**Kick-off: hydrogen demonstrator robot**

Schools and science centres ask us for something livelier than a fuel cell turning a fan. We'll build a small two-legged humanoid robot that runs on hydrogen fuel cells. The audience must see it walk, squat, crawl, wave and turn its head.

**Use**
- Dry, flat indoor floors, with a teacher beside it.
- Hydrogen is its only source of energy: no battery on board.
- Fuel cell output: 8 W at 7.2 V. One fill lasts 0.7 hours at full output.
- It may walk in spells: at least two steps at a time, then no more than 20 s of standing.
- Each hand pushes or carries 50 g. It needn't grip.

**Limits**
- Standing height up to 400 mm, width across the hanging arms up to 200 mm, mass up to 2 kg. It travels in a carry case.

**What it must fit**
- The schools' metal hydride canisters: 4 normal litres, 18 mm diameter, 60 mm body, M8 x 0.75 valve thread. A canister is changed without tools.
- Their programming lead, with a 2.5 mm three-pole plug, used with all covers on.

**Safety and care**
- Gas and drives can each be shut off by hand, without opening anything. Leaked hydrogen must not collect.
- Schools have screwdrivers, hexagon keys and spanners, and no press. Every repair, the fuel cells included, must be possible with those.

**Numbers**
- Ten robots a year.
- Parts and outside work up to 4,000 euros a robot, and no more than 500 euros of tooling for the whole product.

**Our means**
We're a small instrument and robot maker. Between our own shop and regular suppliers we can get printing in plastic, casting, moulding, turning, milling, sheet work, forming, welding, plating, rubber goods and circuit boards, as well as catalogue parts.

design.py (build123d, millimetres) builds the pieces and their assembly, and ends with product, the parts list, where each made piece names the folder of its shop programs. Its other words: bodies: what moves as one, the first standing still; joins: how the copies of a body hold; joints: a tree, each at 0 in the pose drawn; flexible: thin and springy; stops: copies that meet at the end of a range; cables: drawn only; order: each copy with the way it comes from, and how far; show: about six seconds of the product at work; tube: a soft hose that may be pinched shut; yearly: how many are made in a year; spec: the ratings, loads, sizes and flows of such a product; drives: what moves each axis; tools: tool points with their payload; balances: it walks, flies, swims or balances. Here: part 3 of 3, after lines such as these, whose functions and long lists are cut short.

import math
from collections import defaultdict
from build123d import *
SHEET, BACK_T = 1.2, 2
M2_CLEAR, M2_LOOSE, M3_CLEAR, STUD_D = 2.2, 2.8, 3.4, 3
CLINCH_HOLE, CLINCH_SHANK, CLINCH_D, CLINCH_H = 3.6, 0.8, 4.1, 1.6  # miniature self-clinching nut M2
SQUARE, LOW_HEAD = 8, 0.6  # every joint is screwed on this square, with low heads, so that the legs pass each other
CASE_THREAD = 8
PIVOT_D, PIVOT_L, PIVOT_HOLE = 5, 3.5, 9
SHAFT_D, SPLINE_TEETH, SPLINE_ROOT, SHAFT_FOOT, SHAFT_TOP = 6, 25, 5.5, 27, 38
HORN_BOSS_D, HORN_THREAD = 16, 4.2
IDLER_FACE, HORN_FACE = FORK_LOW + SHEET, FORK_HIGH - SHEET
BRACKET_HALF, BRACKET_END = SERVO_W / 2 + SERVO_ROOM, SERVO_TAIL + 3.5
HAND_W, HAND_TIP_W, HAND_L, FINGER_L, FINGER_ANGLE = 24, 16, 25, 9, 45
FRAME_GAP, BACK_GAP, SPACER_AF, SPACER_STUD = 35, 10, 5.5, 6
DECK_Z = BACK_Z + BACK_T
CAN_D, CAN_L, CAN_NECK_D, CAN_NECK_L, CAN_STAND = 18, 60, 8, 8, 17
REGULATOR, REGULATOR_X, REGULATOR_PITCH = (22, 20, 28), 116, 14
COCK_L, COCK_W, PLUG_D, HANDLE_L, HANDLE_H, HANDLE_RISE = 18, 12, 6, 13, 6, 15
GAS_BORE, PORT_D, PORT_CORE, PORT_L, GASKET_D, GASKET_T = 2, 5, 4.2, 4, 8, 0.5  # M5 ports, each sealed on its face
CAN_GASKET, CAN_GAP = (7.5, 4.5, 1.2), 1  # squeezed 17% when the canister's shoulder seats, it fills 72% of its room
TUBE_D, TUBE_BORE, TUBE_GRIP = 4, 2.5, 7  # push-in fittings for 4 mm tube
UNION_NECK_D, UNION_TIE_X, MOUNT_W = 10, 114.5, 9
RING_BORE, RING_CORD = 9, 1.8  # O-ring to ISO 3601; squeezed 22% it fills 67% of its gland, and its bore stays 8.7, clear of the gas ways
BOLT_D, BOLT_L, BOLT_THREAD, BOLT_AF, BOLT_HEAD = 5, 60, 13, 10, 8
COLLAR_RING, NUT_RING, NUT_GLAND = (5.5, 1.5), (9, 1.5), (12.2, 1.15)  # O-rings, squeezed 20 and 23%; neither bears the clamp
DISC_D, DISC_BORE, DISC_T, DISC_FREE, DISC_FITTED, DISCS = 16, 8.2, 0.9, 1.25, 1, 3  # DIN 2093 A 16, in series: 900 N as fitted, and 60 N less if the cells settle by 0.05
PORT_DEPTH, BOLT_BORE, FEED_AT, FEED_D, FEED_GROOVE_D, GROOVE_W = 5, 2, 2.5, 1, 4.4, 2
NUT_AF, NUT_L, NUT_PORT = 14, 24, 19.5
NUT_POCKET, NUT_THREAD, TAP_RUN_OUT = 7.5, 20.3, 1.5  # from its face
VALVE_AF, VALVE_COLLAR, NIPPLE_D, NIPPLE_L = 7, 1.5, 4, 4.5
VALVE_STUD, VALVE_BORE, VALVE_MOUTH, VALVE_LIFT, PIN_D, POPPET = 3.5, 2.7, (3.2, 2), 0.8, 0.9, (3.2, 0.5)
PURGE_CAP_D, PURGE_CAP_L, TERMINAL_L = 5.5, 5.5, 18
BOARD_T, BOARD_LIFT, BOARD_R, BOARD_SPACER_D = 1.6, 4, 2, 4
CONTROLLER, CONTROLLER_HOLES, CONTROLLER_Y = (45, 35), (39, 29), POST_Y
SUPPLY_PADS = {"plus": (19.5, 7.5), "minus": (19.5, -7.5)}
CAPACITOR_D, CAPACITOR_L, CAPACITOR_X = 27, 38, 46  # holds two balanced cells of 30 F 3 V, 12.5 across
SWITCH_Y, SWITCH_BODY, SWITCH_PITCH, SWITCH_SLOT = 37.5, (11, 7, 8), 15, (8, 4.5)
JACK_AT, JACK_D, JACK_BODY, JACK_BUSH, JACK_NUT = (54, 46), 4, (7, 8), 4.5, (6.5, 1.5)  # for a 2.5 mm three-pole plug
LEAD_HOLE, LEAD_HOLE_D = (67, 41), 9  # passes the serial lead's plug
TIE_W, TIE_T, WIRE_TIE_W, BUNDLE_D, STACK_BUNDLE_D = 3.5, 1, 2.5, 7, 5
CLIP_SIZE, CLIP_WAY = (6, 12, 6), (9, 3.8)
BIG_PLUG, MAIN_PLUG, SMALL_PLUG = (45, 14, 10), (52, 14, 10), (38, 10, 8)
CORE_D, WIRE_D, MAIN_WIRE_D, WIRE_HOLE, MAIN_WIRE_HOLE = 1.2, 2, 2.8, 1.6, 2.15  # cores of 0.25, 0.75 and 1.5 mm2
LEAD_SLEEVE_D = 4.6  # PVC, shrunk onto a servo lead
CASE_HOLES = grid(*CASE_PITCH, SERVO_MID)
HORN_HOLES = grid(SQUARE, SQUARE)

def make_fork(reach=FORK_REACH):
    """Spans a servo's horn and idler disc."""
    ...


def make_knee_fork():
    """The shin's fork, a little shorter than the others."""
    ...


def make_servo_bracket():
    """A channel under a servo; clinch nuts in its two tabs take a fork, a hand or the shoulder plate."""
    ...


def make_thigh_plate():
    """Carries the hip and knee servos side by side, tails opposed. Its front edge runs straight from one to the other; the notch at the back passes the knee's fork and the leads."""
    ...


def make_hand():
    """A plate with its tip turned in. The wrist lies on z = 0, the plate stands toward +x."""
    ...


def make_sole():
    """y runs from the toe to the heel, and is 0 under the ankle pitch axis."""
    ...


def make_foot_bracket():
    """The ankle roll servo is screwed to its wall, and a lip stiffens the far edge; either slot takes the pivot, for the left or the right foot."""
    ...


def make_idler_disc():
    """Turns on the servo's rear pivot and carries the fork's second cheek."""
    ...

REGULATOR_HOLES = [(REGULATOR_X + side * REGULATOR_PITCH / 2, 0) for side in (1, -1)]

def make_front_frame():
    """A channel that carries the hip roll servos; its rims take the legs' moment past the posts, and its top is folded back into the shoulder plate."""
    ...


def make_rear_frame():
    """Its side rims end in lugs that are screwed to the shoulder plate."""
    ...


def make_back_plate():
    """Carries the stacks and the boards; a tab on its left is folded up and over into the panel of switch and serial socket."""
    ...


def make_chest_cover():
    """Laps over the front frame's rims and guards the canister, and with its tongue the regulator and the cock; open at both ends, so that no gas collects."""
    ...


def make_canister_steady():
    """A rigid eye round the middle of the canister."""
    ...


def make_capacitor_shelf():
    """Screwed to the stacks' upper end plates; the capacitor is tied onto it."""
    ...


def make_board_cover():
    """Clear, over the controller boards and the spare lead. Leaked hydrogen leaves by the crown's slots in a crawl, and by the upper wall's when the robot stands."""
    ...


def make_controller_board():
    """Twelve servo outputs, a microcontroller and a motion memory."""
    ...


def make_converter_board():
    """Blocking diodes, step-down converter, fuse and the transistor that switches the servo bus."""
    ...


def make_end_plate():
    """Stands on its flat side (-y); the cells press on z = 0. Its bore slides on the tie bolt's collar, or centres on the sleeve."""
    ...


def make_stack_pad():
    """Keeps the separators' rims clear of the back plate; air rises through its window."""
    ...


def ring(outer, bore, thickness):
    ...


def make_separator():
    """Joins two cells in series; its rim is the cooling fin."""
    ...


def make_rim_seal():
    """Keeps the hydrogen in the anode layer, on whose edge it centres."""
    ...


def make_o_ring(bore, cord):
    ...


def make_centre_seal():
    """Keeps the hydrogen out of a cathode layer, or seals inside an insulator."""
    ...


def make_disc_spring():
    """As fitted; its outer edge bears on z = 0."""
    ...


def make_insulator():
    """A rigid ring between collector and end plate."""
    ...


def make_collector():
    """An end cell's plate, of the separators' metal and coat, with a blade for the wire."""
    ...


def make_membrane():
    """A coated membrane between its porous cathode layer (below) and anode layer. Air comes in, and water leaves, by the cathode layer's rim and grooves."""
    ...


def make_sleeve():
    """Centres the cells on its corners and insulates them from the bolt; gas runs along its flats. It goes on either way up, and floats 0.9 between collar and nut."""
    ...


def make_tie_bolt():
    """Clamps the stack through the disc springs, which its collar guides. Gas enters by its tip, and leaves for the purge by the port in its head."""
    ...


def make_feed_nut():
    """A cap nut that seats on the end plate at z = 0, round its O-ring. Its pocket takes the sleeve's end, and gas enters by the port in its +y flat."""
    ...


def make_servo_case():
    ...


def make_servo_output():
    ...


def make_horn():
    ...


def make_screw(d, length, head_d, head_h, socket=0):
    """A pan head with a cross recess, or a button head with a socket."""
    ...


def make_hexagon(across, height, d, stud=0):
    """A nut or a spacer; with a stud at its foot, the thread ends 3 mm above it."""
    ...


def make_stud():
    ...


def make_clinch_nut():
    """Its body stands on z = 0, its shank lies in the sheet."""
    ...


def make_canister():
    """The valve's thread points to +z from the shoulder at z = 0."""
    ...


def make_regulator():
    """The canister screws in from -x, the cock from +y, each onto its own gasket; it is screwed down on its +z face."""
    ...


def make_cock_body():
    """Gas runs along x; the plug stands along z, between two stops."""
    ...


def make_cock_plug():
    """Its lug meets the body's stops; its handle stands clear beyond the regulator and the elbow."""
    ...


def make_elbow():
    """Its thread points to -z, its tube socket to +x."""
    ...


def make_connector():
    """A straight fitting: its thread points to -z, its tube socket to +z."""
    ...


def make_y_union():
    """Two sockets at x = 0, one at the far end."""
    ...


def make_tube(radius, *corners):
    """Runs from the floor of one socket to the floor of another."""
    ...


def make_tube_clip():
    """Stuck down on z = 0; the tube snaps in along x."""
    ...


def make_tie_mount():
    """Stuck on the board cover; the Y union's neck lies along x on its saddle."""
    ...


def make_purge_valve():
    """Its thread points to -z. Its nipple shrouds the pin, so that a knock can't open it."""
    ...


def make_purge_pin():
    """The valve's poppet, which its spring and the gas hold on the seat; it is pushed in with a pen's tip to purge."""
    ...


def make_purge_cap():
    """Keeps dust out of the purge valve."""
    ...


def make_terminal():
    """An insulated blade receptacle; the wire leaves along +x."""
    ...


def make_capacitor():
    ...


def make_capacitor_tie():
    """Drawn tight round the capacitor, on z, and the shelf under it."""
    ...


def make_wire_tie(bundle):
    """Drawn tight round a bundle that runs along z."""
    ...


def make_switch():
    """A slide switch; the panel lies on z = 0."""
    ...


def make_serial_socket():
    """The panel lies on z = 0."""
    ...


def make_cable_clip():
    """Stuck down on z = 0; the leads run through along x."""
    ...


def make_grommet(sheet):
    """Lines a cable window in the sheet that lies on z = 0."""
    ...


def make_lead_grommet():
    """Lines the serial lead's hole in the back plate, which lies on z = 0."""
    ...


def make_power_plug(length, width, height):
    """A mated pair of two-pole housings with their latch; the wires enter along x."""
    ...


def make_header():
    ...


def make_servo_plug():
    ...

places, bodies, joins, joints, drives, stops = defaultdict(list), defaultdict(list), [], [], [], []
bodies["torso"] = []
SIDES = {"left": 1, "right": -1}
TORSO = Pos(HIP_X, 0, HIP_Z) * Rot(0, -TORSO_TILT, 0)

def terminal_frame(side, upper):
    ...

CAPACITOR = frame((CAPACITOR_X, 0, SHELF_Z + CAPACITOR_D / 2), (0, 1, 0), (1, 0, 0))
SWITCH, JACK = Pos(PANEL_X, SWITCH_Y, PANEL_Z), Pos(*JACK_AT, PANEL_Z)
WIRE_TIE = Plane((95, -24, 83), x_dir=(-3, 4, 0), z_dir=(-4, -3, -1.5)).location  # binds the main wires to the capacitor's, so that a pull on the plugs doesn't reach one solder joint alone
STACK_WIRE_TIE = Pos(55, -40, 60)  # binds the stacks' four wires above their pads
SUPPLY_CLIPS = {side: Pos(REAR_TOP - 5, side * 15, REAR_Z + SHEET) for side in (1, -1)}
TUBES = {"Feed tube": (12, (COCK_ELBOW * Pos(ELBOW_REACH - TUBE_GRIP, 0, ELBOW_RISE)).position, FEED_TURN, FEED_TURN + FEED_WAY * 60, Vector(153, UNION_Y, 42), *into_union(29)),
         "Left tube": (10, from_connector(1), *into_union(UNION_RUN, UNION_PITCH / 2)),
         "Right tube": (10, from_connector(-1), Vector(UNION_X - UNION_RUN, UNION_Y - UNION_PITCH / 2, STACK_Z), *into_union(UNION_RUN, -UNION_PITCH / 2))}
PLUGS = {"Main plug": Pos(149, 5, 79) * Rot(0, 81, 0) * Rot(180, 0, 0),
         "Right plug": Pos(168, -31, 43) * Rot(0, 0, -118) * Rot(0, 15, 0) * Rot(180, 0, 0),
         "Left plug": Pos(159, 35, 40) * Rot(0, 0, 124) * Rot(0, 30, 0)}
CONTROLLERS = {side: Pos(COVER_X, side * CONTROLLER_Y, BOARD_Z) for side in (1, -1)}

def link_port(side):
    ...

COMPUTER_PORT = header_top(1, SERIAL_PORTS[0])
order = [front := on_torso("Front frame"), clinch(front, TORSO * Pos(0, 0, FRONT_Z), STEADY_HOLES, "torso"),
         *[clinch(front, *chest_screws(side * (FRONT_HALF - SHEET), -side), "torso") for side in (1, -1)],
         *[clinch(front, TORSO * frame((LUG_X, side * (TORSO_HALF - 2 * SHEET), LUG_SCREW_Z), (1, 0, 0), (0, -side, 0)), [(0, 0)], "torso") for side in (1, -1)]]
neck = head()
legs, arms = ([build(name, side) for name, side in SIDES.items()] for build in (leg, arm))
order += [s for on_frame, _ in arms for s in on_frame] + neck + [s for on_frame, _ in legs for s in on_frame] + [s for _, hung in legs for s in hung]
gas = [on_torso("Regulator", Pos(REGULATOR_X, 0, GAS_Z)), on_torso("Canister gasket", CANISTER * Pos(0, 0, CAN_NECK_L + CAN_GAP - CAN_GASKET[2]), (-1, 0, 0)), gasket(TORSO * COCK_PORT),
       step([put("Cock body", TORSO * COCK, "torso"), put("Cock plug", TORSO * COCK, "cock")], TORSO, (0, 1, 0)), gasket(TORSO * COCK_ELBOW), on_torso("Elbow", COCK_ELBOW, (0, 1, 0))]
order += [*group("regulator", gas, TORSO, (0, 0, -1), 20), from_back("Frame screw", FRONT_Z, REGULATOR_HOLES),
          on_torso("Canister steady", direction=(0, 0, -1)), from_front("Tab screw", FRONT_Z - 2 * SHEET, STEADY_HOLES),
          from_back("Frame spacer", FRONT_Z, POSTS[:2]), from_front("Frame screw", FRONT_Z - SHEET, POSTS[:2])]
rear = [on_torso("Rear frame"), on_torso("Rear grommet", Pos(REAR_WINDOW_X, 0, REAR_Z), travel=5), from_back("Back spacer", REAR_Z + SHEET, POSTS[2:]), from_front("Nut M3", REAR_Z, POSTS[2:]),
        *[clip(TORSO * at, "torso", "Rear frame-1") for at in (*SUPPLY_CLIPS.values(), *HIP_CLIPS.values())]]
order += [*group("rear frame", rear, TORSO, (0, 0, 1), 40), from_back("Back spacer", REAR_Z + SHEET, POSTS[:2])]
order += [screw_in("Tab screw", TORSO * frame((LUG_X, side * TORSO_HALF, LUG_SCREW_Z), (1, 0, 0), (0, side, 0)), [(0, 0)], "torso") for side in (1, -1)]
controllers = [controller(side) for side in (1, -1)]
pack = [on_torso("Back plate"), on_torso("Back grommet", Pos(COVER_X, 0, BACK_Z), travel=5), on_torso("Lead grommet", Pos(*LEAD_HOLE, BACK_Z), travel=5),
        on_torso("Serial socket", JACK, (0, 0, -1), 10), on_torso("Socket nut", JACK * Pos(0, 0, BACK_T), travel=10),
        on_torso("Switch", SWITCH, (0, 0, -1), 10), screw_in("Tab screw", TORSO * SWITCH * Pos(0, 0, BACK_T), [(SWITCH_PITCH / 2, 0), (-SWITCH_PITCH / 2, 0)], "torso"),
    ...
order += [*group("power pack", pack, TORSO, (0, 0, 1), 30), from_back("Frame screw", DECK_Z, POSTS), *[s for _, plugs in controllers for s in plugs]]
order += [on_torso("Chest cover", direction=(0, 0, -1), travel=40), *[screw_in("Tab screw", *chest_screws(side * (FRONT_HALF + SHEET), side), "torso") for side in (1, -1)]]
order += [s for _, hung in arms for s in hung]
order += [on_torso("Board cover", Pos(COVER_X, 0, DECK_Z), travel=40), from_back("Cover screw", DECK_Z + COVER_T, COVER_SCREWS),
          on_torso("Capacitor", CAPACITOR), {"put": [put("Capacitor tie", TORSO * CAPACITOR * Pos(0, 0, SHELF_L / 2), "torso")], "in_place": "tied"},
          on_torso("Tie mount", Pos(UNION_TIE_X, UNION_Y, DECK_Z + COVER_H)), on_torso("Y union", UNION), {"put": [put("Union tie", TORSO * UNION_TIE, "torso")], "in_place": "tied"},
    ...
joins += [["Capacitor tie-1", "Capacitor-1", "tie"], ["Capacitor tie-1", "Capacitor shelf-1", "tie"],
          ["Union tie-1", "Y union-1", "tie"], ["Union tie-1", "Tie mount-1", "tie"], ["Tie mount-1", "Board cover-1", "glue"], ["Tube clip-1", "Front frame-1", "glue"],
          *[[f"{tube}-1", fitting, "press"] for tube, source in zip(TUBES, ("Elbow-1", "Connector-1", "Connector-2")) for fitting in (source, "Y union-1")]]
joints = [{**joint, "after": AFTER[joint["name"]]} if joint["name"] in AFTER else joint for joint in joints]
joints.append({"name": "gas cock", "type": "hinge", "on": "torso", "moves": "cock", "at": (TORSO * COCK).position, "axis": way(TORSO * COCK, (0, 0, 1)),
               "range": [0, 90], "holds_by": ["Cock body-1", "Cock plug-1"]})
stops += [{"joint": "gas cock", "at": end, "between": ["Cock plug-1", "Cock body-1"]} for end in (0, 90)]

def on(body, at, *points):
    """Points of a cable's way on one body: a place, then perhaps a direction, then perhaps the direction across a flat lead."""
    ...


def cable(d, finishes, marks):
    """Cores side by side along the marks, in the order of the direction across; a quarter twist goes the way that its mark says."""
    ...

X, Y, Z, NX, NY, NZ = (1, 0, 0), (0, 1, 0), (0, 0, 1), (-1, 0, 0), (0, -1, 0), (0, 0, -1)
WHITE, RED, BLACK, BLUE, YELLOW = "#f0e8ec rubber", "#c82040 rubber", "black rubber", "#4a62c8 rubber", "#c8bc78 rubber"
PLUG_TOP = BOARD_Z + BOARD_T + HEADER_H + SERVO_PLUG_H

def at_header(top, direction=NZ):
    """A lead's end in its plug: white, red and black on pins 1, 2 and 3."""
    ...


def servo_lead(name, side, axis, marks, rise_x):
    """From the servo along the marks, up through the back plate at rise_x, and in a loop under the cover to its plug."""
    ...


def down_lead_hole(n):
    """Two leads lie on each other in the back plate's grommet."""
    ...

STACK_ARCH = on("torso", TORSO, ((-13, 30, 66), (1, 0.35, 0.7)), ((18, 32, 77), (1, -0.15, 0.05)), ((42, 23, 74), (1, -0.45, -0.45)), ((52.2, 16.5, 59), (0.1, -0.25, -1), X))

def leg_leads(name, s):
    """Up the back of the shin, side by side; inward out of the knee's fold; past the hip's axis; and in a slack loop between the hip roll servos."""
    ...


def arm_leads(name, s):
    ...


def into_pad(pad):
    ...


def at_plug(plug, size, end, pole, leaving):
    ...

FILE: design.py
def power_wires():
    free = lambda *points: on("torso", TORSO, *points)
    terminal = lambda side, upper: on("torso", TORSO * terminal_frame(side, upper), ((TERMINAL_L, 0, 0), X, Z))
    tied = lambda x, y: on("torso", TORSO * STACK_WIRE_TIE, ((x * WIRE_D / 2, y * WIRE_D / 2, 0), NZ))
    wires = [(WIRE_D, RED, terminal(1, False) + free((26, -12, 83), (48, -28, 80)) + tied(1, 1) + into_pad("left plus")),
             (WIRE_D, RED, terminal(-1, False) + free((22, -57, 83), (38, -54, 86), (53, -45, 78)) + tied(1, -1) + into_pad("right plus")),
             (WIRE_D, BLUE, terminal(1, True) + free((43, -14, 80), (48, -31, 74)) + tied(-1, 1) + into_pad("left minus")),
             (WIRE_D, BLUE, terminal(-1, True) + free(((50.5, -55, 81), X), ((58, -50, 72), (-0.1, 0.6, -0.8))) + tied(-1, -1) + into_pad("right minus"))]
    for pole, finish, pad in ((1, YELLOW, "plus"), (-1, BLACK, "minus")):
        wires.append((MAIN_WIRE_D, finish, on("torso", TORSO * CAPACITOR, ((-5 * pole, 0, CAPACITOR_L + 3), Z))
                      + free(((103 - pole * 2, -9 - pole * 4, 77), (0, -1, 0.5), X)) + on("torso", TORSO * WIRE_TIE, ((pole * 1.4, 1.4, 0), Z))
                      + free((73 - pole * 1.5, -38 + pole * 3, 62)) + into_pad(f"capacitor {pad}")))
    for pole, finish, pad in ((1, RED, "plus"), (-1, BLUE, "minus")):
        wires.append((MAIN_WIRE_D, finish, at_plug("Main plug", MAIN_PLUG, -1, pole, True)
                      + free((133, 3 - pole * 2, 121 - pole * 2), (117 - pole, -5 + pole * 1.5, 98)) + on("torso", TORSO * WIRE_TIE, ((pole * 1.4, -1.4, 0), Z))
                      + free((73, -39 + pole * 2, 75), (63, -42 + pole * 3, 58)) + into_pad(f"out {pad}")))
    for x, pad in ((-2.5, "switch in"), (2.5, "switch out")):
        wires.append((CORE_D, RED, on("torso", TORSO * SWITCH, ((x, 0, -SWITCH_BODY[2] - 3), NZ, X)) + into_pad(pad)))
    for pole, pad in ((1, "plus"), (-1, "minus")):
        for s, plug, size, finish, ahead, behind in (
                (-1, "Right plug", BIG_PLUG, WHITE, [(160, 6, 42), (172, 8, 44), (181, 1, 50)], [(150, -63, 28), (143, -56, 16), (143, -30, 19)]),
                (1, "Left plug", SMALL_PLUG, RED, [(162, 3, 43), (174, 9, 48)], [(142, 56, 24), (136, 46, 18.5), (137, 26, 18.5)])):
            shift = lambda points: [(x + pole, y, z + pole) for x, y, z in points]
            finish, pad_x, pad_y = finish if pole > 0 else BLACK, *SUPPLY_PADS[pad]
            wires += [(WIRE_D, finish, at_plug("Main plug", MAIN_PLUG, 1, pole, True) + free(*shift(ahead)) + at_plug(plug, size, -1, pole, False)),
                      (WIRE_D, finish, at_plug(plug, size, 1, pole, True) + free(*shift(behind))
                       + on("torso", TORSO * SUPPLY_CLIPS[s], *[((x, s * pole * 1.1, CLIP_SIZE[2] / 2), NX) for x in (6, -4)])
                       + free(((111 - pole, s * (10 + pole), 18), (-0.4, -s, 0.4), X), ((111 - pole, s * (3.8 + pole * 1.1), 26), Z), ((113, s * 4, 42), Z),
                              ((118, (s * (CONTROLLER_Y + 4) + pad_y) / 2, 51), (8, s * (CONTROLLER_Y - 4) + pad_y, 0), X))
                       + on("torso", TORSO * CONTROLLERS[s], ((pad_x, pad_y, BOARD_T), NZ)))]
    return [core for d, finish, marks in wires for core in cable(d, [finish], marks)]


def link_lead():
    arch = on("torso", TORSO, ((link_port(1).position.X + 2, 0, PLUG_TOP + 6), NY, X))
    return cable(CORE_D, (WHITE, RED, BLACK), at_header(link_port(1), Z) + arch + at_header(link_port(-1)))


def serial_lead():
    """From the socket down through the back plate, and up through the cable window to the left controller."""
    return cable(CORE_D, (WHITE, RED, BLACK), on("torso", TORSO * JACK, ((0, 0, -JACK_BODY[1]), NZ, Y))
                 + on("torso", TORSO, ((61, 45, 36), (1, -0.2, -0.5), Y)) + down_lead_hole(-0.5) + on("torso", TORSO, ((69, 14, 21.5), (0.3, -1, 0.1), X), ((80, 0, 22.5), (1, -0.1, 0.2), Y),
                      ((88.5, 0, DECK_Z + 6), Z, X), ((88.5, 0, PLUG_TOP - 2), Z, X), ((87, 20, PLUG_TOP + 5), Y, X)) + at_header(COMPUTER_PORT))


def head_lead():
    return servo_lead("left", 1, "head", on("torso", TORSO, (168, 16, 24), (152, 8, 26), ((134, 2, 18), NX)), 118)


def copies(name, piece):
    return [at * piece for at in places[name]]


if __name__ == "__main__":
    assembly = Compound(children=[
        *copies("Front frame", make_front_frame()),  # Front frame
        *copies("Rear frame", make_rear_frame()),  # Rear frame
        *copies("Back plate", make_back_plate()),  # Back plate
        *copies("Chest cover", make_chest_cover()),  # Chest cover
        *copies("Board cover", make_board_cover()),  # Board cover
        *copies("Fork", make_fork()),  # Fork
        *copies("Knee fork", make_knee_fork()),  # Knee fork
        *copies("Servo bracket", make_servo_bracket()),  # Servo bracket
        *copies("Thigh plate", make_thigh_plate()),  # Thigh plate
        *copies("Foot bracket", make_foot_bracket()),  # Foot bracket
        *copies("Sole", make_sole()),  # Sole
        *copies("Hand", make_hand()),  # Hand
        *copies("Idler disc", make_idler_disc()),  # Idler disc
        *copies("Servo case", make_servo_case()),  # Servo case
        *copies("Servo output", make_servo_output()),  # Servo output
        *copies("Horn", make_horn()),  # Horn
        *copies("Controller board", make_controller_board()),  # Controller board
        *copies("Header", make_header()),  # Header
        *copies("Servo plug", make_servo_plug()),  # Servo plug
        *copies("Converter board", make_converter_board()),  # Converter board
        *copies("End plate", make_end_plate()),  # End plate
        *copies("Insulator", make_insulator()),  # Insulator
        *copies("Collector", make_collector()),  # Collector
        *copies("Stack pad", make_stack_pad()),  # Stack pad
        *copies("Separator", make_separator()),  # Separator
        *copies("Membrane", make_membrane()),  # Membrane
        *copies("Rim seal", make_rim_seal()),  # Rim seal
        *copies("Centre seal", make_centre_seal()),  # Centre seal
        *copies("Sleeve", make_sleeve()),  # Sleeve
        *copies("Tie bolt", make_tie_bolt()),  # Tie bolt
        *copies("Disc spring", make_disc_spring()),  # Disc spring
        *copies("Collar seal", make_o_ring(*COLLAR_RING)),  # Collar seal
        *copies("Nut seal", make_o_ring(*NUT_RING)),  # Nut seal
        *copies("Feed nut", make_feed_nut()),  # Feed nut
        *copies("Purge valve", make_purge_valve()),  # Purge valve
        *copies("Purge pin", make_purge_pin()),  # Purge pin
        *copies("Purge cap", make_purge_cap()),  # Purge cap
        *copies("Port gasket", ring(GASKET_D, PORT_D, GASKET_T)),  # Port gasket
        *copies("Canister gasket", ring(*CAN_GASKET)),  # Canister gasket
        *copies("Red terminal", make_terminal()),  # Red terminal
        *copies("Blue terminal", make_terminal()),  # Blue terminal
        *copies("Canister", make_canister()),  # Canister
        *copies("Canister steady", make_canister_steady()),  # Canister steady
        *copies("Regulator", make_regulator()),  # Regulator
        *copies("Cock body", make_cock_body()),  # Cock body
        *copies("Cock plug", make_cock_plug()),  # Cock plug
        *copies("Elbow", make_elbow()),  # Elbow
        *copies("Connector", make_connector()),  # Connector
        *copies("Y union", make_y_union()),  # Y union
        *copies("Tie mount", make_tie_mount()),  # Tie mount
        *copies("Union tie", make_wire_tie(UNION_NECK_D)),  # Union tie
        *copies("Tube clip", make_tube_clip()),  # Tube clip
        *copies("Feed tube", make_tube(*TUBES["Feed tube"])),  # Feed tube
        *copies("Left tube", make_tube(*TUBES["Left tube"])),  # Left tube
        *copies("Right tube", make_tube(*TUBES["Right tube"])),  # Right tube
        *copies("Capacitor", make_capacitor()),  # Capacitor
        *copies("Capacitor shelf", make_capacitor_shelf()),  # Capacitor shelf
        *copies("Capacitor tie", make_capacitor_tie()),  # Capacitor tie
        *copies("Switch", make_switch()),  # Switch
        *copies("Serial socket", make_serial_socket()),  # Serial socket
        *copies("Socket nut", ring(JACK_NUT[0], JACK_D, JACK_NUT[1])),  # Socket nut
        *copies("Main plug", make_power_plug(*MAIN_PLUG)),  # Main plug
        *copies("Right plug", make_power_plug(*BIG_PLUG)),  # Right plug
        *copies("Left plug", make_power_plug(*SMALL_PLUG)),  # Left plug
        *copies("Cable clip", make_cable_clip()),  # Cable clip
        *copies("Wire tie", make_wire_tie(BUNDLE_D)),  # Wire tie
        *copies("Stack wire tie", make_wire_tie(STACK_BUNDLE_D)),  # Stack wire tie
        *copies("Rear grommet", make_grommet(SHEET)),  # Rear grommet
        *copies("Back grommet", make_grommet(BACK_T)),  # Back grommet
        *copies("Lead grommet", make_lead_grommet()),  # Lead grommet
        *copies("Frame spacer", make_hexagon(SPACER_AF, FRAME_GAP, 3)),  # Frame spacer
        *copies("Back spacer", make_hexagon(SPACER_AF, BACK_GAP, 3, SPACER_STUD)),  # Back spacer
        *copies("Board spacer", ring(BOARD_SPACER_D, M2_CLEAR, BOARD_LIFT)),  # Board spacer
        *copies("Sole stud", make_stud()),  # Sole stud
        *copies("Clinch nut", make_clinch_nut()),  # Clinch nut
        *copies("Cover screw", make_screw(2, 3, 4, 1.6)),  # Cover screw
        *copies("Tab screw", make_screw(2, 4, 4, 1.6)),  # Tab screw
        *copies("Joint screw", make_screw(2, 5, 4, LOW_HEAD)),  # Joint screw
        *copies("Case screw", make_screw(2, 8, 4, 1.6)),  # Case screw
        *copies("Long screw", make_screw(2, 8, 4, 1.6)),  # Long screw
        *copies("Frame screw", make_screw(3, 6, 5.7, 1.65, 2)),  # Frame screw
        *copies("Idler screw", make_screw(3, 6, 5.7, 1.65, 2)),  # Idler screw
        *copies("Horn screw", make_screw(3, 8, 5.7, 1.65, 2)),  # Horn screw
        *copies("Lock nut M2", make_hexagon(4, 2.2, 2)),  # Lock nut M2
        *copies("Nut M3", make_hexagon(5.5, 2.4, 3)),  # Nut M3
    ])


def made(name, material, finish):
    return {"folder": name.lower().replace(" ", "_"), "material": material, "finish": finish}

def bought(what, finish, material, grams, *threads):
    return {"bought": what, "finish": finish, "material": material, "grams": grams, **({"threads": list(threads)} if threads else {})}


def thread(d, start, end, male=False):
    return {"male": male, "d": d, "pitch": {2: 0.4, 3: 0.5, 4: 0.5, 5: 0.8, 8: 0.75}[d], "from": list(start), "to": list(end)}


def crawl(leg_side, arm_side, look):
    """One stroke of a crawl: an arm reaches out while the other side's leg draws up; both push; both come to rest."""
    pose = lambda leg_axes, arm_axes: {**{f"{leg_side} {axis}": to for axis, to in leg_axes.items()}, **{f"{arm_side} {axis}": to for axis, to in arm_axes.items()}}
    reach = pose({"hip pitch": 8, "knee": 80, "ankle pitch": 35}, {"shoulder roll": 115, "elbow": 45})
    push = pose({"hip roll": 20, "hip pitch": -6, "knee": 50, "ankle pitch": -20, "ankle roll": 20}, {"shoulder pitch": 35, "shoulder roll": 60, "elbow": -45})
    return [{"move": {**reach, "head": look}, "seconds": 1.2}, {"move": push, "seconds": 1}, {"move": dict.fromkeys([*reach, *push, "head"], 0), "seconds": 1}]


SERVO = "digital hobby servo with potentiometer, KRS-784ICS, 6 V, 0.85 N m"
GAS_COCK = "miniature plug cock M5 with long stem"
PURGE_VALVE = "self-closing bleed valve M5 with recessed pin"
SHEET_PIECES = ("Front frame", "Rear frame", "Back plate", "Chest cover", "Fork", "Knee fork", "Servo bracket", "Foot bracket", "Sole", "Hand", "Canister steady", "Capacitor shelf")

product = {
    "name": "Fuel cell humanoid robot",
    "yearly": 10,
    "pieces": {
        **{name: made(name, "aluminium 5052-H32", "aluminium") for name in SHEET_PIECES},
        "Thigh plate": made("Thigh plate", "aluminium 7075-T6", "aluminium"),  # a roll servo's stall puts about 270 MPa on its neck
        "Board cover": made("Board cover", "PETG", "clear"),
        "Idler disc": made("Idler disc", "acetal (POM)", "white plastic"),
        "Controller board": made("Controller board", "FR4", "green plastic"),
        "Converter board": made("Converter board", "FR4", "green plastic"),
        "End plate": made("End plate", "aluminium 6061-T6", "aluminium"),
        "Stack pad": made("Stack pad", "acetal (POM)", "white plastic"),
        "Insulator": made("Insulator", "acetal (POM)", "white plastic"),
        "Collector": made("Collector", "stainless steel 316", "gold"),
        "Separator": made("Separator", "stainless steel 316", "gold"),
        "Rim seal": made("Rim seal", "rubber FKM", "dark grey rubber"),
        **{name: {"bought": f"ORING {bore}x{cord}", "material": "rubber FKM", "finish": "dark grey rubber"}
           for name, (bore, cord) in (("Centre seal", (RING_BORE, RING_CORD)), ("Collar seal", COLLAR_RING), ("Nut seal", NUT_RING))},
        "Disc spring": bought(f"disc spring DIN 2093 A 16, {DISC_D} x {DISC_BORE} x {DISC_T}, free height {DISC_FREE}, 900 N at {DISC_FITTED}", "stainless steel", "stainless spring steel 301", 1.1),
        "Sleeve": made("Sleeve", "acetal (POM)", "white plastic"),
        "Tie bolt": {**made("Tie bolt", "stainless steel 316", "stainless steel"),
                     "threads": [thread(5, (0, 0, BOLT_THREAD - BOLT_L), (0, 0, -BOLT_L), True), thread(5, (0, 0, BOLT_HEAD), (0, 0, BOLT_HEAD - PORT_DEPTH))]},
        "Feed nut": {**made("Feed nut", "aluminium 6061-T6", "aluminium"),
                     "threads": [thread(5, (0, 0, NUT_POCKET), (0, 0, NUT_THREAD)), thread(5, (0, NUT_AF / 2, NUT_PORT), (0, NUT_AF / 2 - PORT_L, NUT_PORT))]},
        "Servo case": bought(SERVO, "black plastic", "PA6-GF30", 43, *[thread(2, (x, y, 0), (x, y, CASE_THREAD)) for x, y in CASE_HOLES],
                             thread(3, (0, 0, -PIVOT_L), (0, 0, CASE_THREAD - PIVOT_L))),
        "Servo output": bought(SERVO, "white plastic", "acetal (POM)", 1, thread(3, (0, 0, SHAFT_TOP), (0, 0, SHAFT_TOP - CASE_THREAD))),
        "Horn": bought("round servo horn 20 mm, 25 teeth", "white plastic", "PA6-GF30", 1.3, *[thread(2, (x, y, HORN_FACE), (x, y, HORN_FACE - HORN_THREAD)) for x, y in HORN_HOLES]),
        "Membrane": bought("membrane electrode assembly with carbon diffusion layers, 5.6 cm2, 0.6 V 0.56 A", "#3a322c paint", "carbon", 0.8),
        "Purge valve": bought(PURGE_VALVE, "nickel", "brass C360", 1, thread(5, (0, 0, 0), (0, 0, -VALVE_STUD), True)),
        "Purge pin": bought(PURGE_VALVE, "stainless steel", "stainless steel 316", 0.1),
        "Purge cap": bought("dust cap for a 4 mm nipple", "white rubber", "rubber NBR", 0.1),
        "Port gasket": bought("sealing washer for M5 fittings, NBR on a steel ring", "black rubber", "rubber NBR", 0.05),
        "Canister gasket": bought("flat sealing washer for an M8 gas port", "black rubber", "rubber NBR", 0.05),
        "Red terminal": bought("insulated blade receptacle 4.8 x 0.5, spring clip", "#b01820 plastic", "brass C260", 0.7),
        "Blue terminal": bought("insulated blade receptacle 4.8 x 0.5, spring clip", "#1c2c6c plastic", "brass C260", 0.7),
        "Canister": bought("metal hydride hydrogen canister 4 NL with valve and relief, M8 x 0.75", "stainless steel", "stainless steel 316", 55,
                           thread(8, (0, 0, 0), (0, 0, CAN_NECK_L), True)),
        "Regulator": bought("miniature hydrogen regulator with relief valve, set to 0.25 bar", "aluminium", "aluminium 6061-T6", 32,
                            thread(8, (-REGULATOR[0] / 2, 0, 0), (CAN_NECK_L + CAN_GAP - REGULATOR[0] / 2, 0, 0)), thread(5, (0, REGULATOR[1] / 2, 0), (0, REGULATOR[1] / 2 - PORT_DEPTH, 0)),
                            *[thread(3, (x - REGULATOR_X, y, CAN_STAND), (x - REGULATOR_X, y, CAN_STAND - 7)) for x, y in REGULATOR_HOLES]),
        "Cock body": bought(GAS_COCK, "nickel", "brass C360", 14, thread(5, (-COCK_L / 2, 0, 0), (-COCK_L / 2 - PORT_L, 0, 0), True), thread(5, (COCK_L / 2, 0, 0), (COCK_L / 2 - PORT_DEPTH, 0, 0))),
        "Cock plug": bought(GAS_COCK, "black plastic", "acetal (POM)", 1),
        "Elbow": bought("push-in swivel elbow M5 for 4 mm tube", "nickel", "brass C360", 5, thread(5, (0, 0, 0), (0, 0, -PORT_L), True)),
        "Connector": bought("push-in straight connector M5 for 4 mm tube", "nickel", "brass C360", 3, thread(5, (0, 0, 0), (0, 0, -PORT_L), True)),
        "Y union": bought("push-in Y union for 4 mm tube", "black plastic", "PBT-GF30", 5),
        **{name: {**bought("polyurethane gas tube 4 x 2.5", "black rubber", "TPU", grams), "flexible": True, "tube": TUBE_D} for name, grams in zip(TUBES, (1.6, 0.4, 0.7))},
        "Capacitor": bought("double-layer capacitor module 15 F 6 V", "black plastic", "aluminium", 28),
        "Capacitor tie": {**bought("releasable cable tie 3.5 mm", "black plastic", "PA6", 0.4), "flexible": True},
        **{name: {**bought("cable tie 2.5 mm", "white plastic", "PA6", 0.1), "flexible": True} for name in ("Wire tie", "Stack wire tie", "Union tie")},
        "Tie mount": bought("self-adhesive stand-off mount for a 2.5 mm tie", "white plastic", "PA6", 0.5),
        "Tube clip": bought("self-adhesive clip for 4 mm tube", "black plastic", "PA6", 0.3),
        "Serial socket": bought("panel jack 2.5 mm, three poles, M4 x 0.5", "black plastic", "PBT-GF30", 1, thread(4, (0, 0, 0), (0, 0, JACK_BUSH), True)),
        "Socket nut": bought("knurled ring nut M4 x 0.5", "nickel", "brass C360", 0.3, thread(4, (0, 0, 0), (0, 0, JACK_NUT[1]))),
        "Switch": bought("slide switch, on-off, 6 A 30 V", "white plastic", "PA6", 3, *[thread(2, (side * SWITCH_PITCH / 2, 0, 0), (side * SWITCH_PITCH / 2, 0, -2)) for side in (1, -1)]),
        **{name: bought(f"two-pole power plug and socket, {amps} A", "#e4e4ea plastic", "PA6", grams) for name, amps, grams in zip(PLUGS, (20, 15, 13), (6, 5, 4))},
        "Header": bought("pin header 1 x 3, 2.54 mm, 3 A", "black plastic", "PBT-GF30", 0.15),
        "Servo plug": bought("keyed servo plug 1 x 3 with spring clip contacts, 3 A", "black plastic", "PBT-GF30", 0.4),
        "Cable clip": bought("self-adhesive cable clip 12 x 6", "black plastic", "PA6", 0.3),
        **{name: bought(f"edge grommet for {sheet} mm sheet, closed round a 48 x 15 window", "black rubber", "rubber", 0.6) for name, sheet in (("Rear grommet", SHEET), ("Back grommet", BACK_T))},
        "Lead grommet": bought(f"grommet for a {LEAD_HOLE_D} mm hole in {BACK_T} mm sheet", "black rubber", "rubber", 0.2),
        "Frame spacer": bought("hexagon spacer M3 x 35, female", "aluminium", "aluminium 6061-T6", 1.8, thread(3, (0, 0, 0), (0, 0, 8)), thread(3, (0, 0, FRAME_GAP), (0, 0, FRAME_GAP - 8))),
        "Back spacer": bought("hexagon spacer M3 x 10, male and female", "aluminium", "aluminium 6061-T6", 0.7, thread(3, (0, 0, 0), (0, 0, -SPACER_STUD), True), thread(3, (0, 0, BACK_GAP), (0, 0, 3))),
        "Board spacer": bought("round spacer 4 x 2.2 x 4", "white plastic", "PA6", 0.05),
        "Sole stud": {"bought": "STUD M3x5"},
        "Clinch nut": bought("miniature self-clinching nut M2", "stainless steel", "stainless steel 304", 0.15, thread(2, (0, 0, CLINCH_H), (0, 0, -CLINCH_SHANK))),
        "Cover screw": {"bought": "ISO7045 M2x3"},
        "Tab screw": {"bought": "ISO7045 M2x4"},
        "Joint screw": bought("ultra-low head screw M2x5, cross recess", "zinc steel", "bolt steel 23MnB4", 0.15, thread(2, (0, 0, 0), (0, 0, -5), True)),
        "Case screw": {"bought": "ISO7045 M2x8", "finish": "blackened steel"},
        "Long screw": {"bought": "ISO7045 M2x8"},
        "Frame screw": {"bought": "ISO7380 M3x6", "finish": "zinc steel"},
        "Idler screw": {"bought": "ISO7380 M3x6", "finish": "zinc steel"},
        "Horn screw": {"bought": "ISO7380 M3x8", "finish": "zinc steel"},
        "Lock nut M2": {"bought": "ISO10511 M2"},
        "Nut M3": {"bought": "ISO4032 M3"},
    },
    "bodies": dict(bodies),
    "joins": joins,
    "joints": joints,
    "drives": drives,
    "stops": stops,
    "balances": True,
    # Stacks: 2 x 7.2 V 0.56 A (11 V unloaded), red and blue wires, through a diode each into the converter.
    # The converter draws less as the stacks sag toward 5.7 V, so that neither the empty capacitor nor a peak stalls them.
    # Bus: converter 5.8 V 1.2 A mean, and the 15 F capacitor for what the servos take above that; 20 A fuse; soft-starting transistor; main plug; left and right plug; controllers.
    # With all 17 servos stalled, capacitor and wires (0.09 ohm) pass 17 A, fading to a third in 6 s: 1.5 mm2 and the 20 A plug carry it; 0.75 mm2, the 13 and 15 A plugs and each board 12 A at most.
    # The switch carries only the transistor's gate current, and cuts all drives.
    # Walking takes 17 W (3.3 A) of stacks that give 8, so it goes in spells, timed by the bus, which the controllers measure. The capacitor gives 2.1 A of it, and the loop drops 0.25 V:
    # from 5.7 V the bus reads 5.0 V after 3.2 s, and 4.8 V at the least when the step is finished at 4 s.
    # The robot then stands on both feet with arms and head released: ten holding servos of 50 mA, seven idle ones and the logic take 0.6 A, and the other 0.6 A put the 8.4 C back.
    # It goes on at 5.7 V, after about 15 s: it walks a fifth of the time, on 6.2 W in the mean. If the bus hasn't recovered in 40 s, it crouches and stops.
    # On one foot a hip roll servo holds 0.42 N m, just over its lasting torque, so a step keeps a foot up for 1 s at most.
    # Logic: 3.3 V 15 mA from each controller's own regulator, which holds down to a bus of 3.5 V.
    # The link lead joins the two controllers' serial ports, and the serial lead brings them out to the socket.
    # Each servo holds its own bridge and potentiometer, takes 1.3 A stalled, and has one three-core lead (signal, plus, minus) to the controller of its side.
    # White, red and black are pins 1, 2 and 3 (on the serial ports data, beat and minus); pin 1 points to the middle of its board, so the two banks' plugs face opposite ways.
    # Outer bank 1 to 6: ankle roll, ankle pitch, knee, hip pitch, hip roll, elbow; inner bank 4 to 6: shoulder roll, shoulder pitch, head (left only). No brakes, no fan.
    "cables": [*[core for name, side in SIDES.items() for core in leg_leads(name, side) + arm_leads(name, side)], *head_lead(), *link_lead(), *serial_lead(), *power_wires(),
               *cable(LEAD_SLEEVE_D, ["clear"], STACK_ARCH)],
    "order": order,
    "tools": [{"on": f"Hand-{k}", "at": (hand * Pos(BRACKET_HALF, 0, HAND_L)).position, "payload_kg": 0.05} for k, hand in enumerate(places["Hand"], 1)],
    "show": [*crawl("left", "right", -80), *crawl("right", "left", 20)],
    "spec": {"size": [340, 180, None], "volts": 7.2, "watts": 8, "run_hours": 0.7,
             "grams": 1500,
             # The line is dead-ended: the cells use the gas up, and it leaves by a purge valve only while its pin is pressed
             "flows": [{"of": "hydrogen", "bar": 0.25, "in": (places["Canister"][0] * Pos(0, 0, -2)).position, "out": (valve * Pos(0, 0, VALVE_COLLAR + NIPPLE_L - 0.3)).position,
                        "open": {"gas cock": 0, f"{name} purge": VALVE_LIFT}, "shut": shut, "bore": 0.8}
                       for name, valve in zip(SIDES, places["Purge valve"]) for shut in ({"gas cock": 90, f"{name} purge": VALVE_LIFT}, {"gas cock": 0, f"{name} purge": 0})]},
}
